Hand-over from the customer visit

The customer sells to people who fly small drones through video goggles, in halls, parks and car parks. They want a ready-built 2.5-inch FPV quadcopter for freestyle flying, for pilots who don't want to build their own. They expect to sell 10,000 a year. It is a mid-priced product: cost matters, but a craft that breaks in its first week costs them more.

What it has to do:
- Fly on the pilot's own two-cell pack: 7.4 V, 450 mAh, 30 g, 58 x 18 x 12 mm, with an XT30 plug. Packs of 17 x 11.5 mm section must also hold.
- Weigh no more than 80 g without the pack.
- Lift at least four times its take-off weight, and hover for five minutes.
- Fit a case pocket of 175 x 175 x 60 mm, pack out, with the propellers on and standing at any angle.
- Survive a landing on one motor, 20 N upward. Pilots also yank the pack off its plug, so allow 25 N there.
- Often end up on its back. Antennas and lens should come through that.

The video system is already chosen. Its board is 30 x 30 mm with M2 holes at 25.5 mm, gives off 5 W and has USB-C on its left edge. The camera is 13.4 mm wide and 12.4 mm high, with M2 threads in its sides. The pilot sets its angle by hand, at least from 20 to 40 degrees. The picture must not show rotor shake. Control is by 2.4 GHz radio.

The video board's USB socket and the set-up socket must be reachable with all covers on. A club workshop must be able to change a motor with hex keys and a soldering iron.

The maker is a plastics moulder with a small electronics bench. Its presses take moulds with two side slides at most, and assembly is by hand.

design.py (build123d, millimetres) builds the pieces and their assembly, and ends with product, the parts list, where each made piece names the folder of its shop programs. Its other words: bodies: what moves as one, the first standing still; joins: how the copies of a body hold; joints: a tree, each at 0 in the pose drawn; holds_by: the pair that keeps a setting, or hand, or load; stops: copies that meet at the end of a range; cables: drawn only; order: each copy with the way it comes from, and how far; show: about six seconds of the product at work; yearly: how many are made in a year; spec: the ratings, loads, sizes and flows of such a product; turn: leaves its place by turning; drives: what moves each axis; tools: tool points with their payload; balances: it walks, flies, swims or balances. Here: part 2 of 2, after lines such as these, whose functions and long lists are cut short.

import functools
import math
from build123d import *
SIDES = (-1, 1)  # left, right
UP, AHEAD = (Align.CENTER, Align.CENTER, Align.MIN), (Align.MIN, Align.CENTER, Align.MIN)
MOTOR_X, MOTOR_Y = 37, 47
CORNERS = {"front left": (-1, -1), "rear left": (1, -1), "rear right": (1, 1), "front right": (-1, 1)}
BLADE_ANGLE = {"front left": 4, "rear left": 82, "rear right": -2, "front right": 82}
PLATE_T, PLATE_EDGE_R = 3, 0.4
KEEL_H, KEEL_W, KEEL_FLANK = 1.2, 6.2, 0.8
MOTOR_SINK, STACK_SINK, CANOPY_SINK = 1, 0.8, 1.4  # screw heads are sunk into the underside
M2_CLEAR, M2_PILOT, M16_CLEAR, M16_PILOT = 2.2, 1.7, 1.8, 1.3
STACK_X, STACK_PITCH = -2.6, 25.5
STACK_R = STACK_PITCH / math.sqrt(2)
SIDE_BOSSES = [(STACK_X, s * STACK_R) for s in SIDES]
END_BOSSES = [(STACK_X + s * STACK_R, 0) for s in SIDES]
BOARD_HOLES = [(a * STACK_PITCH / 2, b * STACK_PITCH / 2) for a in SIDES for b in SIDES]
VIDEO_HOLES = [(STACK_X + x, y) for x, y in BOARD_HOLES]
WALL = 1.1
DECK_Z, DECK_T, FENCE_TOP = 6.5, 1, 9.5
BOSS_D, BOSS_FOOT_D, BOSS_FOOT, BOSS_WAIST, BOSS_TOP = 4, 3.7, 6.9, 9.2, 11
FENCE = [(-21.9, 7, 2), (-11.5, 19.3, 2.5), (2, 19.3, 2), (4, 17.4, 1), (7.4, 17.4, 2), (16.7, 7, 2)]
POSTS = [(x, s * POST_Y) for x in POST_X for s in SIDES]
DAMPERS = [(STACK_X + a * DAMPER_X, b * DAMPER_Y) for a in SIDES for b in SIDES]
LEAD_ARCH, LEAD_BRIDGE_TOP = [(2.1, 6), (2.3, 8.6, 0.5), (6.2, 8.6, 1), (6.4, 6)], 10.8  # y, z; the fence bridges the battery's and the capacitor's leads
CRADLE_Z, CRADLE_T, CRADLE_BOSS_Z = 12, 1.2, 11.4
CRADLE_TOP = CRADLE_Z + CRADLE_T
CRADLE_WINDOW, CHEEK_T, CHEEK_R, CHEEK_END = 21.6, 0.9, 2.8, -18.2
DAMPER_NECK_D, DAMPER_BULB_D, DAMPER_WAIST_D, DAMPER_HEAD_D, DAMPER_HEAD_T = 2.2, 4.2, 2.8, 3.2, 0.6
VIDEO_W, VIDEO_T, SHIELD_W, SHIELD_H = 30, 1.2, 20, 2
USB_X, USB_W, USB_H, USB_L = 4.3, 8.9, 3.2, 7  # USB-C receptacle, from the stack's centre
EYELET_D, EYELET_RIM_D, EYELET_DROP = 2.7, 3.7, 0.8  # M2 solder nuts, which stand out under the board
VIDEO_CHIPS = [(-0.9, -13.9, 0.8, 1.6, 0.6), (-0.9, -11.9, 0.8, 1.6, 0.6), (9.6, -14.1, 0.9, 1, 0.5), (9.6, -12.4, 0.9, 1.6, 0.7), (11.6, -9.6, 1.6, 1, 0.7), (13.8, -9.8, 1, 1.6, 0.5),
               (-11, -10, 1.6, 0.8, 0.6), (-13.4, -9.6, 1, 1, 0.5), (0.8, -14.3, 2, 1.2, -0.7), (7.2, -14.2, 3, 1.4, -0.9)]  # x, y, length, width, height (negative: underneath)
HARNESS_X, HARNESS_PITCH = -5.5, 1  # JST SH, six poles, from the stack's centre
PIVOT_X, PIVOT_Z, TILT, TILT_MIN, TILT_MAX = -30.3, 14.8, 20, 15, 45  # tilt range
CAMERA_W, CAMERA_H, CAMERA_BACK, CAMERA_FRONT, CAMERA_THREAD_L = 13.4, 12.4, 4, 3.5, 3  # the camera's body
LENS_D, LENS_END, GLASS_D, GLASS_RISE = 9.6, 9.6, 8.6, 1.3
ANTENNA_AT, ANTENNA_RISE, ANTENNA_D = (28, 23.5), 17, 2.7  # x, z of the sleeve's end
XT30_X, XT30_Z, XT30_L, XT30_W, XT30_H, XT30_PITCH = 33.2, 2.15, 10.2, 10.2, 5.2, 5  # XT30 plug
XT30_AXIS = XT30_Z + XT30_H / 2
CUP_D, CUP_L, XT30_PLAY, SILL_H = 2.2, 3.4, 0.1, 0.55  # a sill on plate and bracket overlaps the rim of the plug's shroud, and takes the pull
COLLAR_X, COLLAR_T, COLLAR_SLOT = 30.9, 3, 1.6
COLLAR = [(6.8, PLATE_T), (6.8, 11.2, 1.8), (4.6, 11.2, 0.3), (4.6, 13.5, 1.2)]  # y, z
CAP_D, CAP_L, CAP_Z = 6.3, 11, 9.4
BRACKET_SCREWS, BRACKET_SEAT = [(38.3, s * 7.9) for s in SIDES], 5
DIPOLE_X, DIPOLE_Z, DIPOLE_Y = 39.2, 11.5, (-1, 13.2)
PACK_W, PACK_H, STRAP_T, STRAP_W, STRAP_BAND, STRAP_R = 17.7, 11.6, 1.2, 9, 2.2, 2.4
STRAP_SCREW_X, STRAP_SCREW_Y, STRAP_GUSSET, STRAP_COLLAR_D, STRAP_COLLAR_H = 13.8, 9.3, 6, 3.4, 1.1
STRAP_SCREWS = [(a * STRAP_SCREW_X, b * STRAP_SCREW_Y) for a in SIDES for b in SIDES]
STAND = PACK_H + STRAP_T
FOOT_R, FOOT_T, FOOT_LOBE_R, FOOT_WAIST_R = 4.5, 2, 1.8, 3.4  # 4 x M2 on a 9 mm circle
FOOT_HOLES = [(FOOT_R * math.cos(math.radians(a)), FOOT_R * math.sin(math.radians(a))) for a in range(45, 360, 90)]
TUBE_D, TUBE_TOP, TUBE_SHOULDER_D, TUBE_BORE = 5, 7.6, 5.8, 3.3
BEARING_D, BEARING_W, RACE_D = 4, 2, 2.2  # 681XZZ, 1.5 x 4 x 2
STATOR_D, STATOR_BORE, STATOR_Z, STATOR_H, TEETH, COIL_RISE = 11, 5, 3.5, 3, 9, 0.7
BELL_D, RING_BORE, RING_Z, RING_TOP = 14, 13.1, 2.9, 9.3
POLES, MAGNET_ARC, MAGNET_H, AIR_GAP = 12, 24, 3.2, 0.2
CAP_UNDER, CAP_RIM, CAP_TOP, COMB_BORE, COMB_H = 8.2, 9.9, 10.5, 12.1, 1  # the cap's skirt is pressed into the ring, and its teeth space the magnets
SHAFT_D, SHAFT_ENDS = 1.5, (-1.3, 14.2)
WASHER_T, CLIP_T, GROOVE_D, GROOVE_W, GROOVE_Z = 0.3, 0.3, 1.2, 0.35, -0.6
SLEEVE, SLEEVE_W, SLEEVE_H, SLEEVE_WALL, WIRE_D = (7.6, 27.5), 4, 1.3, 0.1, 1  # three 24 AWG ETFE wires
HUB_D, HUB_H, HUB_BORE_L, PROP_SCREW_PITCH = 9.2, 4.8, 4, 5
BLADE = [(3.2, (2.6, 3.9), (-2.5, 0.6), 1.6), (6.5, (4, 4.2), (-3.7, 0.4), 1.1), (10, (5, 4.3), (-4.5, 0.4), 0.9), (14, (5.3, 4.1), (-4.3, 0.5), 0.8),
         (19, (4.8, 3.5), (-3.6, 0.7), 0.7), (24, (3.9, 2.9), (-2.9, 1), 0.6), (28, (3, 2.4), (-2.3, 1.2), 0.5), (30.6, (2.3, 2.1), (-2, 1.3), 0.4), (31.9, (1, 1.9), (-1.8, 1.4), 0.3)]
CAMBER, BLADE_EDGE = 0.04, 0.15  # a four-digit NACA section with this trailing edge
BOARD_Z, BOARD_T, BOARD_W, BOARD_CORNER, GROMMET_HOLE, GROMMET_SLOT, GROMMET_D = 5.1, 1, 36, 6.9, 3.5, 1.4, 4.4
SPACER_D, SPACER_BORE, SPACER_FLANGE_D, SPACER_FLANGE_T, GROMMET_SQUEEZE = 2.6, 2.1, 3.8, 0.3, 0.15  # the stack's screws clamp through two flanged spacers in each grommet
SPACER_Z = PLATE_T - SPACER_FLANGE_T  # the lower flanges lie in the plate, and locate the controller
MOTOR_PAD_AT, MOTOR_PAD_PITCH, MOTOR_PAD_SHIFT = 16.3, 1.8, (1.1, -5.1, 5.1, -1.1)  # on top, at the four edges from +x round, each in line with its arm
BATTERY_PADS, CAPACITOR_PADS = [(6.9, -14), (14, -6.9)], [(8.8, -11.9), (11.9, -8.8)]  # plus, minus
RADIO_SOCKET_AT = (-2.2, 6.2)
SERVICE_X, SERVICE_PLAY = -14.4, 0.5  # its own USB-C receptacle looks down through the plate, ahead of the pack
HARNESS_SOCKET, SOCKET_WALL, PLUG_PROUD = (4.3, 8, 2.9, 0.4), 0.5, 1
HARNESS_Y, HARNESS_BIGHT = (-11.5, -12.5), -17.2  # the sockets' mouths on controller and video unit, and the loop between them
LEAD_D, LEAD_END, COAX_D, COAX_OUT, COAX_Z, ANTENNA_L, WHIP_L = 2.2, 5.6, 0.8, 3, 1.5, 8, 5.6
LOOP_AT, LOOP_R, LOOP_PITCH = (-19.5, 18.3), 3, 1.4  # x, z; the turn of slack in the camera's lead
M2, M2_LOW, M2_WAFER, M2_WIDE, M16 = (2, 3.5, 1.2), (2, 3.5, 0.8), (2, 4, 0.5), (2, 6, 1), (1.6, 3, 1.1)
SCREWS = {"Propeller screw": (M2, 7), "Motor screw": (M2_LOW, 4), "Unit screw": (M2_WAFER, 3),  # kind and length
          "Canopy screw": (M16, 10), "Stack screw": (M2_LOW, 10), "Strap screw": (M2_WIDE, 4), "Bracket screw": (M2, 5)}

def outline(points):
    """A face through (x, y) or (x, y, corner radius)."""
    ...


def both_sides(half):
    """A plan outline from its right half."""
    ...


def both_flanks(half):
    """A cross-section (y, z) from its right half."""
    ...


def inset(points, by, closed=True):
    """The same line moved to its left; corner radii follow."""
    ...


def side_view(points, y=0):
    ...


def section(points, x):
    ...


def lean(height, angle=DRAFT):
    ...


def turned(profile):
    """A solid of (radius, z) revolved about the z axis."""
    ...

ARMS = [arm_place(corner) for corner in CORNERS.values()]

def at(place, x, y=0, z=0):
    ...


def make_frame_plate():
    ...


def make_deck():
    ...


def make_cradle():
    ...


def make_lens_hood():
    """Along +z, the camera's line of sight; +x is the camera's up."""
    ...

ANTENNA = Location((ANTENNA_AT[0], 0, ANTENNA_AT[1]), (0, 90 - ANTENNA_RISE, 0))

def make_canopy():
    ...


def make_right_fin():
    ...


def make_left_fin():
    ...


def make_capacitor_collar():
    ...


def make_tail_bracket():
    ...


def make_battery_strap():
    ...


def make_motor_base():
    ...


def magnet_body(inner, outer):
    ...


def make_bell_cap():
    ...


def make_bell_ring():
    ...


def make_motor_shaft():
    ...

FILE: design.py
def blade_section(row):
    """An aerofoil with a round nose, thickest at three tenths of its chord and running out to a fine trailing edge."""
    radius, nose, tail, thick = row
    nose, chord = Vector(radius, *nose), Vector(radius, *tail) - Vector(radius, *nose)
    up = Vector(0, chord.Z, -chord.Y).normalized()
    half = lambda s: 5 * thick * (0.2969 * math.sqrt(s) - 0.126 * s - 0.3516 * s ** 2 + 0.2843 * s ** 3 - 0.1036 * s ** 4) + s * BLADE_EDGE / 2
    skin = lambda s, way: nose + chord * s + up * (4 * CAMBER * chord.length * s * (1 - s) + way * half(s))
    steps = [k / 6 for k in range(-6, 7)]
    points = [skin(t * t, math.copysign(1, t)) for t in steps]
    return Face(Wire([Edge.make_spline(points, parameters=steps), Edge.make_line(points[-1], points[0])]))


def make_anticlockwise_propeller():
    with BuildPart() as propeller:
        with BuildPart(mode=Mode.PRIVATE) as blade:
            loft([blade_section(row) for row in BLADE])
        edge = HUB_D / 2 - lean(HUB_H / 2)
        revolve(side_view([(0, 0), (edge, 0), (HUB_D / 2, HUB_H / 2), (edge, HUB_H), (0, HUB_H)]), Axis.Z)
        with PolarLocations(0, 3):
            add(blade.part)
        Cylinder(SHAFT_D / 2 + 0.02, HUB_BORE_L, align=UP, mode=Mode.SUBTRACT)
        with BuildSketch():
            with GridLocations(PROP_SCREW_PITCH, 0, 2, 1):
                Circle(M2_CLEAR / 2)
        extrude(amount=HUB_H, mode=Mode.SUBTRACT)
    return propeller.part


def make_clockwise_propeller():
    with BuildPart() as propeller:
        add(mirror(make_anticlockwise_propeller(), Plane.XZ, mode=Mode.PRIVATE))
    return propeller.part


# ---------------------------------------------------------------- flight controller

def board_outline():
    half, cut = BOARD_W / 2, BOARD_W / 2 - BOARD_CORNER
    return [at(Rot(0, 0, angle), x, y)[:2] for angle in range(0, 360, 90) for x, y in ((half, cut), (cut, half))]


def make_flight_controller():
    with BuildPart() as board:
        with BuildSketch():
            add(outline(board_outline()))
            with Locations(*BOARD_HOLES):
                Circle(GROMMET_HOLE / 2, mode=Mode.SUBTRACT)
            with PolarLocations(STACK_R + 2, 4, start_angle=45):  # the grommets slip in from the corners
                Rectangle(4, GROMMET_SLOT, mode=Mode.SUBTRACT)
        extrude(amount=BOARD_T)
    return board.part


# ---------------------------------------------------------------- bought parts

def round_part(profile):
    with BuildPart() as part:
        revolve(side_view(profile), Axis.Z)
    return part.part


def tube(bore, outside, z0, z1):
    return round_part([(bore / 2, z0), (outside / 2, z0), (outside / 2, z1), (bore / 2, z1)])


def make_screw(kind, length):
    """A button head with a hexagon socket; the head bears on z = 0."""
    d, head, high = kind
    with BuildPart() as screw:
        revolve(side_view([(0, -length), (d / 2 - 0.2, -length), (d / 2, 0.2 - length), (d / 2, 0), (head / 2, 0), (head / 2 - 0.05, high, 0.72 * high), (0, high)]), Axis.Z)
        with BuildSketch(Plane.XY.offset(high)):
            RegularPolygon(1.3 / 2 if d == M2[0] else 0.9 / 2, 6, major_radius=False)
        extrude(amount=-max(0.75 * high, 0.6), mode=Mode.SUBTRACT)
    return screw.part


def make_stator_core():
    with BuildPart() as core:
        with BuildSketch(Plane.XY.offset(STATOR_Z)):
            Circle(STATOR_D / 2)
            Circle(STATOR_D / 2 - 0.4, mode=Mode.SUBTRACT)
            with PolarLocations(STATOR_D / 2, TEETH, start_angle=180 / TEETH):
                Rectangle(2, 0.8, mode=Mode.SUBTRACT)
            with PolarLocations(STATOR_D / 2 - 1.5, TEETH):
                Rectangle(2.5, 0.9)
            Circle(STATOR_BORE / 2 + 0.5)
            Circle(STATOR_BORE / 2, mode=Mode.SUBTRACT)
        extrude(amount=STATOR_H)
    return core.part


def make_stator_winding():
    inner, outer, low = STATOR_BORE / 2 + 0.6, STATOR_D / 2 - 0.6, STATOR_Z - COIL_RISE
    with BuildPart() as winding:
        with BuildPart(mode=Mode.PRIVATE) as coil:
            loft([section(both_flanks([(half, low, 0.7), (half, STATOR_Z + STATOR_H + COIL_RISE, 0.7)]), x) for x, half in ((inner, 1), (outer, 1.35))])
            with Locations((0, 0, STATOR_Z)):
                Box(STATOR_D, 0.9, STATOR_H, align=AHEAD, mode=Mode.SUBTRACT)
        with PolarLocations(0, TEETH):
            add(coil.part)
        add(turned([(inner + 0.3, low + 0.1), (inner + 0.8, low + 0.1), (inner + 0.8, low + 0.5), (inner + 0.3, low + 0.5)]))  # links between the coils
        with Locations((LEAD_END - 1.2, 0, 0.1)):  # the three phase ends
            Box(1.2, 3 * WIRE_D + 0.2, low + 0.1, align=AHEAD)
    return winding.part


def make_magnet():
    with BuildPart() as magnet:
        add(magnet_body(STATOR_D / 2 + AIR_GAP, RING_BORE / 2))
    return magnet.part


def make_e_clip():
    with BuildPart() as clip:
        with BuildSketch(Plane.XY.offset(-WASHER_T - CLIP_T)):
            Circle(1.5)
            Circle(GROOVE_D / 2, mode=Mode.SUBTRACT)
            add(outline(both_sides([(0, 0.5), (0.6, 0.5), (1.6, 1)])), mode=Mode.SUBTRACT)
        extrude(amount=CLIP_T)
    return clip.part


def make_lead_sleeve():
    with BuildPart() as sleeve:
        with BuildSketch(Plane.YZ.offset(SLEEVE[0])):
            with Locations((0, SLEEVE_H / 2)):
                RectangleRounded(SLEEVE_W, SLEEVE_H, 0.4)
                RectangleRounded(SLEEVE_W - 2 * SLEEVE_WALL, SLEEVE_H - 2 * SLEEVE_WALL, 0.3, mode=Mode.SUBTRACT)
        extrude(amount=SLEEVE[1] - SLEEVE[0])
    return sleeve.part


def make_grommet():
    bore, rim, neck, low, high = SPACER_D / 2, GROMMET_D / 2, GROMMET_HOLE / 2, PLATE_T - BOARD_Z - GROMMET_SQUEEZE, BOSS_FOOT - SPACER_FLANGE_T - BOARD_Z + GROMMET_SQUEEZE
    return round_part([(bore, low), (rim, low, 0.3), (rim, 0, 0.2), (neck, 0), (neck, BOARD_T), (rim, BOARD_T), (rim, high, 0.3), (bore, high)])


def make_spacer():
    """Its flange stands on z = 0; two meet in each grommet."""
    bore, barrel, flange, length = SPACER_BORE / 2, SPACER_D / 2, SPACER_FLANGE_D / 2, (BOSS_FOOT - SPACER_Z) / 2
    return round_part([(bore + 0.1, 0), (flange, 0), (flange, SPACER_FLANGE_T), (barrel, SPACER_FLANGE_T), (barrel, length), (bore, length), (bore, 0.2)])


def make_damper():
    neck, bulb, waist, head = DAMPER_NECK_D / 2, DAMPER_BULB_D / 2, DAMPER_WAIST_D / 2, DAMPER_HEAD_D / 2
    middle = (DECK_Z + DECK_T + CRADLE_Z) / 2
    end = lambda seat, far, way: [(0.5, far + way * DAMPER_HEAD_T), (head, far + way * DAMPER_HEAD_T, 0.4), (head, far), (neck, far), (neck, seat), (bulb, seat, 0.7), (bulb, seat - way * 1.6, 0.7)]
    return round_part([*end(DECK_Z + DECK_T, DECK_Z, -1), (waist, middle - 0.45, 0.2), (waist, middle + 0.45, 0.2), *end(CRADLE_Z, CRADLE_TOP, 1)[::-1]])


def make_socket(length, width, height, floor):
    """A board socket that opens toward +x; the origin is under the middle of its mouth."""
    with BuildPart() as socket:
        with Locations((-length, 0, 0)):
            Box(length, width, height, align=AHEAD)
        with Locations((SOCKET_WALL - length, 0, floor)):
            Box(length, width - 2 * SOCKET_WALL, height - 2 * floor, align=AHEAD, mode=Mode.SUBTRACT)
        with Locations((SOCKET_WALL - length, width / 2 - SOCKET_WALL, floor)):  # key
            Box(length - SOCKET_WALL, 0.6, 0.3, align=AHEAD)
    return socket.part


def make_plug(length, width, height, floor, proud):
    with BuildPart() as plug:
        with Locations((SOCKET_WALL - length, 0, floor)):
            Box(length - SOCKET_WALL + proud, width - 2 * SOCKET_WALL + 0.04, height - 2 * floor, align=AHEAD)
        with Locations((-length, width / 2 - SOCKET_WALL, floor)):  # keyway
            Box(2 * length, 0.6, 0.3, align=AHEAD, mode=Mode.SUBTRACT)
    return plug.part


def make_coax_plug():
    """U.FL, with its crimp toward +x."""
    with BuildPart() as plug:
        add(turned([(1, 0.4), (1.3, 0.4), (1.3, 2, 0.2), (0, 2), (0, 1.25), (1, 1.25)]))
        with Locations((1.1, 0, COAX_Z - 0.5)):
            Box(COAX_OUT - 1.1, 1.2, 1, align=AHEAD)
    return plug.part


def make_coax_socket():
    with BuildPart() as socket:
        Box(2.6, 2.6, 0.4, align=UP)
        Cylinder(1, 1.25, align=UP)
    return socket.part


def make_video_board():
    with BuildPart() as board:
        with BuildSketch():
            RectangleRounded(VIDEO_W, VIDEO_W, 2)
            with Locations(*BOARD_HOLES):
                Circle(EYELET_D / 2, mode=Mode.SUBTRACT)
        extrude(amount=VIDEO_T)
        with Locations((-SHIELD_W / 2 - 2, 0, VIDEO_T)):  # the camera's connector
            Box(2.4, 7, 1.6, align=UP)
        for x, y, length, width, height in VIDEO_CHIPS:
            with Locations((x, y, VIDEO_T if height > 0 else height)):
                Box(length, width, abs(height), align=UP)
    return board.part


def make_video_shield(width):
    with BuildPart() as shield:
        with BuildSketch():
            RectangleRounded(SHIELD_W, width, 1)
        extrude(amount=SHIELD_H)
        chamfer(shield.edges().group_by(Axis.Z)[-1], 0.3)
    return shield.part


def make_usb_socket():
    """Opens toward +x."""
    with BuildPart() as usb:
        with BuildSketch(Plane.YZ * Pos(0, USB_H / 2)):
            RectangleRounded(USB_W, USB_H, 1.4)
        extrude(amount=-USB_L)
        with BuildSketch(Plane.YZ * Pos(0, USB_H / 2)):
            RectangleRounded(USB_W - 0.6, USB_H - 0.6, 1.1)
        extrude(amount=0.8 - USB_L, mode=Mode.SUBTRACT)
        with Locations((0.5 - USB_L, 0, USB_H / 2 - 0.35)):  # tongue
            Box(USB_L - 2, 6.7, 0.7, align=AHEAD)
    return usb.part


def make_eyelet():
    return round_part([(M2[0] / 2, -EYELET_DROP), (EYELET_D / 2, -EYELET_DROP), (EYELET_D / 2, VIDEO_T), (EYELET_RIM_D / 2, VIDEO_T), (EYELET_RIM_D / 2, VIDEO_T + 0.15), (M2[0] / 2, VIDEO_T + 0.15)])


def make_camera():
    """Looks along +z; +x is its up."""
    with BuildPart() as camera:
        with BuildSketch(Plane.XY.offset(-CAMERA_BACK)):
            RectangleRounded(CAMERA_H, CAMERA_W, 0.8)
        extrude(amount=CAMERA_BACK + CAMERA_FRONT)
        add(turned([(0, 0), (LENS_D / 2, 0), (LENS_D / 2, LENS_END - 0.3), (LENS_D / 2 - 0.3, LENS_END), (0, LENS_END)]))
        with Locations(*[Location((0, side * CAMERA_W / 2, 0), (90, 0, 0)) for side in SIDES]):  # M2 brass inserts
            Cylinder(M2[0] / 2, 2 * CAMERA_THREAD_L, mode=Mode.SUBTRACT)
    return camera.part


def make_lens_glass():
    with BuildPart() as glass:
        with BuildSketch(Plane.XZ):
            with BuildLine():
                TangentArc((0, LENS_END + GLASS_RISE), (GLASS_D / 2, LENS_END), tangent=(1, 0))
                Polyline((GLASS_D / 2, LENS_END), (0, LENS_END), (0, LENS_END + GLASS_RISE))
            make_face()
        revolve(axis=Axis.Z)
    return glass.part


def make_xt30_plug():
    """Its mouth faces +x; the origin is on its axis, at the back of the body."""
    shape = lambda by: inset([(-XT30_W / 2, -XT30_H / 2, 0.4), (XT30_W / 2, -XT30_H / 2, 1.8), (XT30_W / 2, XT30_H / 2, 1.8), (-XT30_W / 2, XT30_H / 2, 0.4)], by)
    with BuildPart() as plug:
        extrude(section(shape(0), 0), XT30_L)
        extrude(section(shape(0.6), XT30_L), -6, mode=Mode.SUBTRACT)
        with Locations(*[Location((-CUP_L, side * XT30_PITCH / 2, 0), (0, 90, 0)) for side in SIDES]):
            add(turned([(0, 0), (CUP_D / 2, 0), (CUP_D / 2, CUP_L + 1), (1, CUP_L + 1), (1, CUP_L + XT30_L - 1, 0.6), (0, CUP_L + XT30_L - 1)]))
    return plug.part


def make_capacitor():
    r = CAP_D / 2
    return round_part([(0, 0), (r, 0, 0.4), (r, 1.2), (r - 0.3, 1.6), (r, 2), (r, CAP_L, 0.4), (0, CAP_L)])


def make_dipole():
    return round_part([(0, 0), (ANTENNA_D / 2, 0, 0.3), (ANTENNA_D / 2, DIPOLE_Y[1] - DIPOLE_Y[0], 0.9), (0, DIPOLE_Y[1] - DIPOLE_Y[0])])


def make_antenna_sleeve():
    return round_part([(0, -ANTENNA_L), (ANTENNA_D / 2, -ANTENNA_L, 0.4), (ANTENNA_D / 2, 0, 0.3), (0, 0)])


def make_antenna_whip():
    return round_part([(0, 0), (0.3, 0), (0.3, WHIP_L, 0.2), (0, WHIP_L)])


# ---------------------------------------------------------------- places

CRAFT = Pos(0, 0, STAND)  # it stands on its battery strap
MOTORS = [CRAFT * arm * Pos(0, 0, PLATE_T) for arm in ARMS]
ROTORS = [CRAFT * Pos(a * MOTOR_X, b * MOTOR_Y, PLATE_T) * Rot(0, 0, BLADE_ANGLE[name]) for name, (a, b) in CORNERS.items()]
BOARD = CRAFT * Pos(STACK_X, 0, BOARD_Z) * Rot(0, 0, 45)
MOTOR_PADS = [BOARD * Rot(0, 0, 90 * k) * Pos(MOTOR_PAD_AT, MOTOR_PAD_SHIFT[k], BOARD_T) * Rot(0, 0, 180) for k in (2, 3, 0, 1)]  # +x points inward
VIDEO = CRAFT * Pos(STACK_X, 0, CRADLE_TOP)
HARNESS_SOCKETS = [CRAFT * Pos(STACK_X + HARNESS_X, y, z) * Rot(0, 0, -90) for y, z in zip(HARNESS_Y, (BOARD_Z + BOARD_T, CRADLE_TOP + VIDEO_T))]
COAX_SOCKETS = [BOARD * Pos(*RADIO_SOCKET_AT, BOARD_T), VIDEO * Pos(SHIELD_W / 2 + 2, 0, VIDEO_T)]
COAX_PLUGS = [COAX_SOCKETS[0] * Rot(0, 0, -40), COAX_SOCKETS[1]]
CAMERA = CRAFT * Pos(PIVOT_X, 0, PIVOT_Z) * Rot(0, TILT - 90, 0)
XT30 = CRAFT * Pos(XT30_X, 0, XT30_AXIS)
CAPACITOR = CRAFT * Pos(XT30_X - XT30_PLAY - CAP_L, 0, CAP_Z) * Rot(0, 90, 0)
FROM_BELOW = Rot(180, 0, 0)

if __name__ == "__main__":
    screw = {name: make_screw(*size) for name, size in SCREWS.items()}
    base, core, winding, sleeve = make_motor_base(), make_stator_core(), make_stator_winding(), make_lead_sleeve()
    cap, ring, shaft, magnet, clip = make_bell_cap(), make_bell_ring(), make_motor_shaft(), make_magnet(), make_e_clip()
    outer_ring, inner_ring = tube(RACE_D + 0.1, BEARING_D, 0, BEARING_W), tube(SHAFT_D, RACE_D, 0, BEARING_W)
    washer = tube(SHAFT_D + 0.1, RACE_D, -WASHER_T, 0)
    clockwise, anticlockwise = make_clockwise_propeller(), make_anticlockwise_propeller()
    grommet, spacer, damper, eyelet = make_grommet(), make_spacer(), make_damper(), make_eyelet()
    harness_socket, harness_plug = make_socket(*HARNESS_SOCKET), make_plug(*HARNESS_SOCKET, PLUG_PROUD)
    coax_socket, coax_plug, usb_socket = make_coax_socket(), make_coax_plug(), make_usb_socket()
    bearing_seats = (0, TUBE_TOP - BEARING_W)
    assembly = Compound(children=[
        CRAFT * make_frame_plate(),  # Frame plate-1
        CRAFT * make_deck(),  # Deck-1
        CRAFT * make_cradle(),  # Cradle-1
        CRAFT * make_canopy(),  # Canopy-1
        CRAFT * make_left_fin(),  # Left fin-1
        CRAFT * make_right_fin(),  # Right fin-1
        CRAFT * make_capacitor_collar(),  # Capacitor collar-1
        CRAFT * make_tail_bracket(),  # Tail bracket-1
        CRAFT * make_battery_strap(),  # Battery strap-1
        *[m * base for m in MOTORS],  # Motor base
        *[m * core for m in MOTORS],  # Stator core
        *[m * winding for m in MOTORS],  # Stator winding
        *[m * sleeve for m in MOTORS],  # Lead sleeve
        *[m * Pos(0, 0, z) * outer_ring for m in MOTORS for z in bearing_seats],  # Bearing outer ring
        *[m * Pos(0, 0, z) * inner_ring for m in ROTORS for z in bearing_seats],  # Bearing inner ring
        *[m * Pos(x, y, MOTOR_SINK - PLATE_T) * FROM_BELOW * screw["Motor screw"] for m in MOTORS for x, y in FOOT_HOLES],  # Motor screw
        *[r * cap for r in ROTORS],  # Bell cap
        *[r * ring for r in ROTORS],  # Bell ring
        *[r * shaft for r in ROTORS],  # Motor shaft
        *[r * Rot(0, 0, 360 / POLES * k) * magnet for r in ROTORS for k in range(POLES)],  # Magnet
        *[r * washer for r in ROTORS],  # Shaft washer
        *[r * clip for r in ROTORS],  # E-clip
        *[r * Pos(0, 0, CAP_TOP) * clockwise for r in ROTORS[::2]],  # Clockwise propeller
        *[r * Pos(0, 0, CAP_TOP) * anticlockwise for r in ROTORS[1::2]],  # Anticlockwise propeller
        *[r * Pos(s * PROP_SCREW_PITCH / 2, 0, CAP_TOP + HUB_H) * screw["Propeller screw"] for r in ROTORS for s in SIDES],  # Propeller screw
        BOARD * make_flight_controller(),  # Flight controller-1
        *[BOARD * Pos(x, y) * grommet for x, y in BOARD_HOLES],  # Grommet
        *[CRAFT * Pos(x, y) * end * spacer for end in (Pos(0, 0, SPACER_Z), Pos(0, 0, BOSS_FOOT) * FROM_BELOW) for x, y in SIDE_BOSSES + END_BOSSES],  # Spacer
        CRAFT * Pos(SERVICE_X, 0, BOARD_Z - USB_L) * Rot(0, 90, 0) * Pos(0, 0, -USB_H / 2) * usb_socket,  # USB socket-1
        HARNESS_SOCKETS[0] * harness_socket,  # Harness socket-1
        *[s * harness_plug for s in HARNESS_SOCKETS],  # Harness plug
        COAX_SOCKETS[0] * coax_socket,  # Coax socket-1
        *[s * coax_plug for s in COAX_PLUGS],  # Coax plug
        *[CRAFT * Pos(x, y) * damper for x, y in DAMPERS],  # Damper
        VIDEO * make_video_board(),  # Video board-1
        VIDEO * Pos(0, 2, VIDEO_T) * make_video_shield(SHIELD_W - 2),  # Video top shield-1
        VIDEO * FROM_BELOW * make_video_shield(SHIELD_W),  # Video bottom shield-1
        VIDEO * Pos(USB_X, -VIDEO_W / 2 - 0.1, VIDEO_T) * Rot(0, 0, -90) * usb_socket,  # Video USB socket-1
        HARNESS_SOCKETS[1] * harness_socket,  # Video harness socket-1
        COAX_SOCKETS[1] * coax_socket,  # Video coax socket-1
        *[VIDEO * Pos(x, y) * eyelet for x, y in BOARD_HOLES],  # Video eyelet
        CAMERA * make_camera(),  # Camera-1
        CAMERA * make_lens_glass(),  # Lens glass-1
        CAMERA * make_lens_hood(),  # Lens hood-1
        *[CRAFT * Pos(x, y, CRADLE_BOSS_Z) * FROM_BELOW * screw["Unit screw"] for x, y in VIDEO_HOLES],  # Unit screw
        *[CRAFT * Pos(PIVOT_X, s * (CAMERA_W / 2 + CHEEK_T), PIVOT_Z) * Rot(-90 * s, 0, 0) * screw["Unit screw"] for s in SIDES],  # Unit screw
        CRAFT * ANTENNA * make_antenna_sleeve(),  # Video antenna-1
        CRAFT * ANTENNA * make_antenna_whip(),  # Antenna whip-1
        CRAFT * Pos(DIPOLE_X, DIPOLE_Y[0], DIPOLE_Z) * Rot(-90, 0, 0) * make_dipole(),  # Radio antenna-1
        XT30 * make_xt30_plug(),  # Battery plug-1
        CAPACITOR * make_capacitor(),  # Capacitor-1
        *[CRAFT * Pos(x, y, CANOPY_SINK) * FROM_BELOW * screw["Canopy screw"] for x, y in POSTS],  # Canopy screw
        *[CRAFT * Pos(x, y, STACK_SINK) * FROM_BELOW * screw["Stack screw"] for x, y in SIDE_BOSSES + END_BOSSES],  # Stack screw
        *[CRAFT * Pos(x, y, -STRAP_COLLAR_H) * FROM_BELOW * screw["Strap screw"] for x, y in STRAP_SCREWS],  # Strap screw
        *[CRAFT * Pos(x, y, BRACKET_SEAT) * screw["Bracket screw"] for x, y in BRACKET_SCREWS],  # Bracket screw
    ])


# ---------------------------------------------------------------- product

def copies(name, count, first=1):
    return [f"{name}-{k}" for k in range(first, first + count)]


def of_motor(name, k, count=1):
    return copies(name, count, k * count + 1)


def propeller(k):
    return f"{'Anticlockwise' if k % 2 else 'Clockwise'} propeller-{k // 2 + 1}"


def way(place, x, y=0, z=0):
    return tuple(Vector(at(place, x, y, z)).sub(place.position).normalized())


def stop(place, point, heading, body="airframe"):
    """A point that a cable passes, with its heading, both in the axes of `place`."""
    return [body, at(place, *point), way(place, *heading)]


def phase_wire(k, n):
    """It rises under its cover, passes the fence and lies on its pad."""
    arm, pads, y, z, over = MOTORS[k], MOTOR_PADS[k], n * (WIRE_D + 0.05), SLEEVE_H / 2, WIRE_D / 2 + 0.05
    edge, pad = MOTOR_PAD_AT - BOARD_W / 2 - 0.4, n * MOTOR_PAD_PITCH
    return {"d": WIRE_D, "finish": "black rubber", "through": [stop(arm, (LEAD_END, y, z), (1,)), stop(arm, (SLEEVE[1] + 1, y, z), (1,)),
                                                                stop(pads, (edge, 0.75 * pad, over), (1, n * 0.18)), stop(pads, (0, pad, over), (1, n * 0.18))]}


def harness_wire(n):
    low, high = (stop(s, (PLUG_PROUD, n * HARNESS_PITCH, HARNESS_SOCKET[2] / 2), (heading,)) for s, heading in zip(HARNESS_SOCKETS, (1, -1)))
    bight = ["airframe", (low[1][0], HARNESS_BIGHT, (low[1][2] + high[1][2]) / 2), (0, 0, 1)]
    return {"d": 0.7, "finish": "black rubber", "through": [low, bight, high]}


def battery_lead(side, pad, finish):
    """It rises from its solder cup, passes under the fence's bridge and lies on its pad."""
    x, y, z = at(BOARD, *pad, BOARD_T + LEAD_D / 2 + 0.05)
    return {"d": LEAD_D, "finish": finish, "through": [stop(XT30, (-CUP_L, side * XT30_PITCH / 2, 0), (-1,)), ["airframe", (FENCE[-1][0] + 0.6, y, z), (-1, 0, 0)], ["airframe", (x, y, z), (-1, 0, 0)]]}


def capacitor_lead(side, pad, finish):
    """It passes the same bridge, between the battery's lead and the boss."""
    return {"d": 0.6, "finish": finish, "through": [stop(CAPACITOR, (0, side * 1.25, 0), (0, 0, -1)), stop(CRAFT, (FENCE[-1][0] - WALL / 2, side * 2.9, 7.9), (-1, 0, -0.15)),
                                                     ["airframe", at(BOARD, *pad, BOARD_T), (-1, -side * 0.3, -0.8)]]}


def camera_lead():
    """It makes one loose turn behind the camera, which pays out as the camera tilts."""
    (x, z), heading = LOOP_AT, (1, -LOOP_PITCH / (2 * math.pi * LOOP_R))
    turn = [stop(CRAFT * Pos(x, LOOP_PITCH * (0.5 - angle / 360), z) * Rot(0, -angle, 0), (0, 0, -LOOP_R), heading) for angle in range(0, 361, 45)]
    return {"d": COAX_D, "finish": "black rubber", "through": [stop(CAMERA, (2, 0, -CAMERA_BACK), (0, 0, -1), "camera"), *turn, stop(VIDEO, (-SHIELD_W / 2 - 3.2, 0, VIDEO_T + 1), (1,))]}


def thread(kind, length, forming=False):
    pitch = 0.4 if kind[0] == M2[0] else 0.35
    return [{"male": True, "d": kind[0], "pitch": -pitch if forming else pitch, "from": [0, 0, 0], "to": [0, 0, -length]}]


def tapped(*holes):
    return [{"male": False, "d": M2[0], "pitch": 0.4, "from": a, "to": b} for a, b in holes]


def bought_screw(name, locking):
    kind, length = SCREWS[name]
    return {"bought": f"hexagon socket screw M{kind[0]}x{length}, round head {kind[1]} x {kind[2]}, {locking}", "finish": "blackened steel", "material": "steel", "threads": thread(kind, length, locking == FORMING)}


def made(folder, material, finish, **more):
    return {"folder": folder, "material": material, "finish": finish, **more}


def bought(name, finish, material, grams, **more):
    return {"bought": name, "finish": finish, "material": material, "grams": grams, **more}


def motor_steps(k):
    """The motor is set between its pegs and screwed down; its sleeve is slid over the bare ends of its leads and stuck on the arm."""
    return [put([c for part, count in (STATOR_PARTS | BELL_PARTS).items() for c in of_motor(part, k, count)], ABOVE, 10), put(of_motor("Motor screw", k, 4), BELOW, 8),
            {"put": of_motor("Lead sleeve", k), "path": [(0, 0, 2), tuple(Vector(way(MOTORS[k], 1)) * SLEEVE[1])]}]


def put(names, side, travel):
    return {"put": names, "from": side, "travel": travel}


ABOVE, BELOW = (0, 0, 1), (0, 0, -1)
BLACK, GRAPHITE, SMOKE, PURPLE, YELLOW = "#26282a plastic", "#34383a plastic", "#838d91 plastic", "#6b449c plastic", "#f2d416 plastic"
VIDEO_UNIT = "digital video transmitter 30 x 30, 3.7 to 13.2 V, 5 W, USB-C"
MOTOR = "brushless outrunner motor 1103, 7000 rpm/V, 7.4 V 45 W, ball bearings, dynamically balanced, with leads"
PROPELLER = "three-blade propeller 2.5 x 2, T-mount, balanced"
FORMING, PATCH = "thread-forming, for plastics", "with nylon locking patch"  # no liquid or capsule thread lock near polycarbonate
CAMERA_UNIT, VIDEO_ANTENNA = "digital FPV camera 13.4 x 12.4 with M2 side inserts and coaxial lead", "5.8 GHz sleeve antenna with U.FL lead"
VIDEO_PARTS = ["Video board-1", "Video top shield-1", "Video bottom shield-1", "Video USB socket-1", "Video harness socket-1", "Video coax socket-1", *copies("Video eyelet", 4)]
STATOR_PARTS = {"Motor base": 1, "Stator core": 1, "Stator winding": 1, "Bearing outer ring": 2}
BELL_PARTS = {"Bell cap": 1, "Bell ring": 1, "Motor shaft": 1, "Magnet": POLES, "Shaft washer": 1, "E-clip": 1, "Bearing inner ring": 2}
ROTOR_PARTS = BELL_PARTS | {"Propeller screw": 2}
# 7000 rpm/V, 0.45 ohm; 1.1 N of thrust at full throttle. As for all such motors the rated current is a short-time figure, in the propeller's wash: hovering takes under 2 A in the winding
TORQUE_PER_AMP, RATED_AMPS, FULL_AMPS, PEAK_AMPS, IDLE_AMPS, RPM = 0.00136, 5, 6, 9, 0.4, 31000
SERVICE_LOOP = [((16, -3.7, 16.5), (0, -1, 0.15)), ((12.4, -7.3, 17.2), (-1, 0, 0.1)), ((-4, -4, 17.6), (-1, 0, 0)), ((-8, 0, 17.8), (0, 1, 0)), ((-4, 4, 18), (1, 0, 0)), ((11, 1.6, 18.9), (1, -0.2, 0.15))]  # lets the canopy lift off with its antenna
PIVOT = at(CRAFT, PIVOT_X, 0, PIVOT_Z)

product = {
    "name": "2.5-inch FPV quadcopter",
    "yearly": 10000,
    "pieces": {
        "Frame plate": made("frame_plate", "PA6-GF30", BLACK),
        "Deck": made("deck", "PA6-GF30", BLACK),
        "Cradle": made("cradle", "PA6-GF30", GRAPHITE),
        "Canopy": made("canopy", "PC-ABS", PURPLE),
        "Left fin": made("left_fin", "TPU", YELLOW),
        "Right fin": made("right_fin", "TPU", YELLOW),
        "Lens hood": made("lens_hood", "TPU", "#474d4e plastic"),
        "Capacitor collar": made("capacitor_collar", "TPU", GRAPHITE),
        "Tail bracket": made("tail_bracket", "PA6-GF30", GRAPHITE),
        "Battery strap": made("battery_strap", "TPU", "#85898a plastic"),
        "Flight controller": made("flight_controller", "FR4", "#15181a plastic"),
        "Clockwise propeller": bought(f"{PROPELLER}, clockwise", SMOKE, "PC", 0.8),
        "Anticlockwise propeller": bought(f"{PROPELLER}, anticlockwise", SMOKE, "PC", 0.8),

        "Motor base": bought(MOTOR, "black anodised", "aluminium", 0.5, threads=tapped(*[((x, y, 0), (x, y, FOOT_T)) for x, y in FOOT_HOLES])),
        "Stator core": bought(MOTOR, "#4c6b55 paint", "electrical steel", 0.83),
        "Stator winding": bought(MOTOR, "copper", "copper", 0.55),
        "Bell cap": bought(MOTOR, "black anodised", "aluminium", 0.7, threads=tapped(*[((s * PROP_SCREW_PITCH / 2, 0, CAP_TOP), (s * PROP_SCREW_PITCH / 2, 0, CAP_UNDER)) for s in SIDES])),
        "Bell ring": bought(MOTOR, "blackened steel", "steel", 0.96),
        "Motor shaft": bought(MOTOR, "stainless steel", "stainless steel", 0.21),
        "Magnet": bought(MOTOR, "nickel", "neodymium", 0.051),
        "Bearing outer ring": bought(MOTOR, "steel", "steel", 0.09),
        "Bearing inner ring": bought(MOTOR, "steel", "steel", 0.04),
        "Shaft washer": bought(MOTOR, "brass", "brass", 0.005),
        "E-clip": bought(MOTOR, "blackened steel", "spring steel", 0.01),
        "Lead sleeve": bought("self-adhesive flat sleeving 4 x 1.3", GRAPHITE, "PET", 0.03),
        "Grommet": bought("silicone grommet 2.6 x 4.4 x 3.9 for a 1 mm board", "black rubber", "silicone", 0.04),
        "Spacer": bought("flanged spacer 2.1 x 2.6 x 2.1, flange 3.8 x 0.3", "blackened steel", "steel", 0.04),
        "Damper": bought("silicone damper ball 4.2 x 8", "#3c4144 rubber", "silicone", 0.06),
        "USB socket": bought("board socket USB-C, upright, 16 contacts, with soldered shell posts", "stainless steel", "steel", 0.5),
        "Harness socket": bought("board socket JST SH, 6 poles", BLACK, "PA6", 0.1),
        "Harness plug": bought("wire plug JST SH, 6 poles", BLACK, "PA6", 0.05),
        "Coax socket": bought("board socket U.FL", "brass", "brass", 0.02),
        "Coax plug": bought("coaxial plug U.FL", "brass", "brass", 0.04),
        "Video board": bought(VIDEO_UNIT, "#171c1a plastic", "FR4", 2.8),
        "Video top shield": bought(VIDEO_UNIT, "#4a4f52 paint", "steel", 0.7),
        "Video bottom shield": bought(VIDEO_UNIT, "steel", "steel", 0.8),
        "Video USB socket": bought(VIDEO_UNIT, "stainless steel", "steel", 0.5),
        "Video harness socket": bought(VIDEO_UNIT, BLACK, "PA6", 0.1),
        "Video coax socket": bought(VIDEO_UNIT, "brass", "brass", 0.02),
        "Video eyelet": bought(VIDEO_UNIT, "brass", "brass", 0.05, threads=tapped(((0, 0, -EYELET_DROP), (0, 0, VIDEO_T + 0.15)))),
        "Camera": bought(CAMERA_UNIT, GRAPHITE, "PC", 2.8, threads=tapped(*[((0, s * CAMERA_W / 2, 0), (0, s * (CAMERA_W / 2 - CAMERA_THREAD_L), 0)) for s in SIDES])),
        "Lens glass": bought(CAMERA_UNIT, "#55625c plastic", "glass", 0.2),
        "Video antenna": bought(VIDEO_ANTENNA, GRAPHITE, "PVC", 0.3),
        "Antenna whip": bought(VIDEO_ANTENNA, "white plastic", "PTFE", 0.01),
        "Radio antenna": bought("2.4 GHz rod antenna with U.FL lead", GRAPHITE, "PVC", 0.3),
        "Battery plug": bought("battery plug XT30, male, 15 A, 30 A peak", BLACK, "PA6", 0.9),
        "Capacitor": bought("low-ESR capacitor 220 uF 16 V, 6.3 x 11", BLACK, "aluminium", 0.5),
        "Motor screw": bought_screw("Motor screw", "pre-coated with thread lock"),
        **{name: bought_screw(name, PATCH) for name in ("Propeller screw", "Unit screw")},  # the propellers' are only snugged, to 0.03 N m: 13 MPa on the hub
        **{name: bought_screw(name, FORMING) for name in ("Stack screw", "Strap screw", "Bracket screw", "Canopy screw")},
    },
    "bodies": {
        "airframe": ["Frame plate-1"],  # with it the cradle and the controller, which float a few tenths on their rubbers
        **{f"{name} rotor": [propeller(k), *[c for part, count in ROTOR_PARTS.items() for c in of_motor(part, k, count)]] for k, name in enumerate(CORNERS)},
        "camera": ["Camera-1", "Lens glass-1", "Lens hood-1", *copies("Unit screw", 2, 5)],
    },
    "joins": [
        *[[a, "Frame plate-1", "glue"] for a in copies("Lead sleeve", 4)],
        *[[a, "Flight controller-1", "solder"] for a in ("USB socket-1", "Harness socket-1", "Coax socket-1")],
        *[[a, "Flight controller-1", "snap"] for a in copies("Grommet", 4)],
        *[[a, host, "snap"] for a in copies("Damper", 4) for host in ("Deck-1", "Cradle-1")],
        *[[f"{side} fin-1", "Canopy-1", "snap"] for side in ("Left", "Right")],
        ["Harness plug-1", "Harness socket-1", "press"], ["Harness plug-2", "Video harness socket-1", "press"],
        ["Coax plug-1", "Coax socket-1", "press"], ["Coax plug-2", "Video coax socket-1", "press"],
        ["Lens hood-1", "Camera-1", "press"], ["Video antenna-1", "Canopy-1", "glue"], ["Radio antenna-1", "Tail bracket-1", "glue"],
        ["Capacitor-1", "Capacitor collar-1", "press"], ["Capacitor collar-1", "Battery plug-1", "snap"],
    ],
    "joints": [
        *[{"name": f"{name} rotor", "type": "hinge", "on": "airframe", "moves": f"{name} rotor", "at": at(ROTORS[k], 0, 0, STATOR_Z), "axis": ABOVE} for k, name in enumerate(CORNERS)],
        {"name": "camera tilt", "type": "hinge", "on": "airframe", "moves": "camera", "at": PIVOT, "axis": (0, 1, 0), "range": [TILT_MIN - TILT, TILT_MAX - TILT], "holds_by": ["Unit screw-5", "Cradle-1"]},
    ],
    "stops": [{"joint": "camera tilt", "at": end - TILT, "between": ["Camera-1", "Cradle-1"]} for end in (TILT_MIN, TILT_MAX)],
    "drives": [{"joint": f"{name} rotor", "by": [of_motor("Stator core", k)[0], of_motor("Magnet", k, POLES)[0]], "rated": TORQUE_PER_AMP * (RATED_AMPS - IDLE_AMPS), "peak": TORQUE_PER_AMP * (PEAK_AMPS - IDLE_AMPS),
                "speed": RPM * 6, "brake": False} for k, name in enumerate(CORNERS)],
    "tools": [{"on": "Battery strap-1", "at": at(CRAFT, 0, 0, -(PACK_H + KEEL_H) / 2), "payload_kg": 0.03}],  # the flight pack
    "balances": True,
    # Rails
    #   VBAT  7.4 V (8.4 V charged) from the two-cell flight pack on the XT30 plug: 3.5 A hovering, 25 A in bursts of full throttle; two 18 AWG leads and the 220 uF capacitor.
    #         A shunt on the controller, read by an amplifier through Kelvin tracks, measures it, and the processor holds the throttle back at 30 A, the plug's peak rating. It also feeds the twelve gate drivers
    #   4.5 V step-down converter on the controller, 1 A: four speed-controller chips
    #   3.3 V linear regulator, 0.6 A, from the 4.5 V rail or from USB: processor, gyro, radio
    # Loads
    #   each motor    its own three-phase bridge on the controller, 10 A, with a push-pull gate driver for each leg; three 24 AWG wires through sleeve and cover.
    #                 These are soldered to plated pads on top of the board, as no plug of this size bears the peak of 9 A (7.3 A rms a wire).
    #                 No brake and no encoder: the bridge brakes it, and the idle phase gives its position; a blocked motor gives none, and is switched off.
    #                 To change one, take off the canopy and unbutton the cradle: its pads lie open inside the fence, and its leads draw out through cover and sleeve
    #   video unit    VBAT, 0.7 A, with serial data, by the six-wire harness;  camera and video antenna: coaxial leads from the video unit
    #   radio antenna coaxial lead to the receiver on the controller, through a matching low-pass filter
    #   set-up        the controller's own USB-C socket with a TVS array on its data pair, and its boot and bind buttons, all reached from below through the plate
    # Stop: the radio's disarm switch or a lost signal shuts all four bridges; pulling the pack off the XT30 plug cuts everything.
    # As on such craft there is no fuse: the controller watches the pack's voltage and current, and the pack is charged away from the craft
    "cables": [
        *[phase_wire(k, n) for k in range(4) for n in (-1, 0, 1)],
        *[harness_wire(n - 2.5) for n in range(6)],
        *[battery_lead(*lead) for lead in zip(SIDES, BATTERY_PADS, ("red rubber", "black rubber"))],
        *[capacitor_lead(*lead) for lead in zip(SIDES, CAPACITOR_PADS, ("red rubber", "black rubber"))],
        camera_lead(),
        {"d": COAX_D, "finish": "black rubber", "through": [stop(COAX_PLUGS[1], (COAX_OUT, 0, COAX_Z), (1,)), *[stop(CRAFT, *p) for p in SERVICE_LOOP], stop(CRAFT * ANTENNA, (0, 0, -ANTENNA_L), (0, 0, 1))]},
        {"d": COAX_D, "finish": "black rubber", "through": [stop(COAX_PLUGS[0], (COAX_OUT, 0, COAX_Z), (1,)), stop(CRAFT, (15.6, 4.4, LEAD_BRIDGE_TOP + 0.6), (1, -0.2, 0.25)), stop(CRAFT, (24, 2.4, 13.3), (1, -0.3, 0.2)),
                                                             stop(CRAFT, (COLLAR_X + COLLAR_T / 2, 0, COLLAR[-1][1] + 0.9), (1,)), stop(CRAFT, (DIPOLE_X - ANTENNA_D / 2, 0, DIPOLE_Z), (1, 0, -0.4))]},
    ],
    "order": [
        {"put": ["Frame plate-1"]},
        *[step for k in range(4) for step in motor_steps(k)],
        {"group": "controller", "steps": [
            {"put": ["Flight controller-1"]}, put(["USB socket-1"], BELOW, 3), put(["Harness socket-1", "Coax socket-1"], ABOVE, 4),
            *[put([name], way(BOARD, *hole), 6) for name, hole in zip(copies("Grommet", 4), BOARD_HOLES)], put(copies("Spacer", 4), BELOW, 4), put(copies("Spacer", 4, 5), ABOVE, 4),
            put(["Harness plug-1"], (0, -1, 0), 6)]},
        put(["@controller"], ABOVE, 20),
        put(["Battery plug-1"], ABOVE, 10),  # it comes with its leads soldered in
        {"group": "capacitor", "steps": [{"put": ["Capacitor collar-1"]}, put(["Capacitor-1"], (-1, 0, 0), 5)]}, put(["@capacitor"], ABOVE, 10),
        # The leads of motors, plug and capacitor are now soldered to the open top of the controller, and the deck goes on over them
        put(["Deck-1"], ABOVE, 20), put(copies("Stack screw", 4), BELOW, 14),
        put(["Battery strap-1"], BELOW, 5), put(copies("Strap screw", 4), BELOW, 16),
        put(["Tail bracket-1"], ABOVE, 14), put(copies("Bracket screw", 2), ABOVE, 16),
        {**put(["Radio antenna-1"], (0, 1, 0), 6), "turn": {"at": at(CRAFT, DIPOLE_X, 0, DIPOLE_Z), "axis": (0, 1, 0), "angle": 180}},  # its lead passes the lug's slit, and is then turned forward
        put(["Coax plug-1"], ABOVE, 4),
        put(copies("Damper", 4), ABOVE, 8),
        {"group": "camera", "steps": [{"put": ["Camera-1", "Lens glass-1"]}, put(["Lens hood-1"], way(CAMERA, 0, 0, 1), 15)]},
        {"group": "video", "steps": [
            {"put": ["Cradle-1"]}, put(VIDEO_PARTS, ABOVE, 8), put(copies("Unit screw", 4), BELOW, 6),
            put(["@camera"], way(CAMERA, 0, 0, 1), 15), put(["Unit screw-5"], (0, -1, 0), 6), put(["Unit screw-6"], (0, 1, 0), 6)]},
        put(["@video"], ABOVE, 15), put(["Harness plug-2"], (0, -1, 0), 6),
        {"group": "canopy", "steps": [{"put": ["Canopy-1"]}, {"put": ["Video antenna-1", "Antenna whip-1"], "path": [tuple(Vector(way(ANTENNA, 0, 0, -1)) * 12), (0, 0, -20)]}, put(["Left fin-1", "Right fin-1"], ABOVE, 12)]},
        put(["Coax plug-2"], ABOVE, 4), put(["@canopy"], ABOVE, 25), put(copies("Canopy screw", 4), BELOW, 14),
        put([propeller(k) for k in range(4)], ABOVE, 8), put(copies("Propeller screw", 8), ABOVE, 10),
    ],
    "show": [
        {"move": {"camera tilt": TILT_MIN - TILT}, "seconds": 0.6},
        {"move": {"camera tilt": TILT_MAX - TILT}, "seconds": 0.9},
        {"move": {f"{name} rotor": (1 if k % 2 else -1) * 360 for k, name in enumerate(CORNERS)}, "seconds": 1.5},
        {"move": {f"{name} rotor": (1 if k % 2 else -1) * 2520 for k, name in enumerate(CORNERS)}, "seconds": 3, "steady": True},
    ],
    "spec": {"grams": 62, "volts": 7.4,
             "loads": [{"on": "Motor base-1", "newtons": 20, "way": ABOVE}, {"on": "Battery plug-1", "newtons": 25, "way": (1, 0, 0)}]},  # a landing on one motor with twenty times the weight; the pack pulled off
}
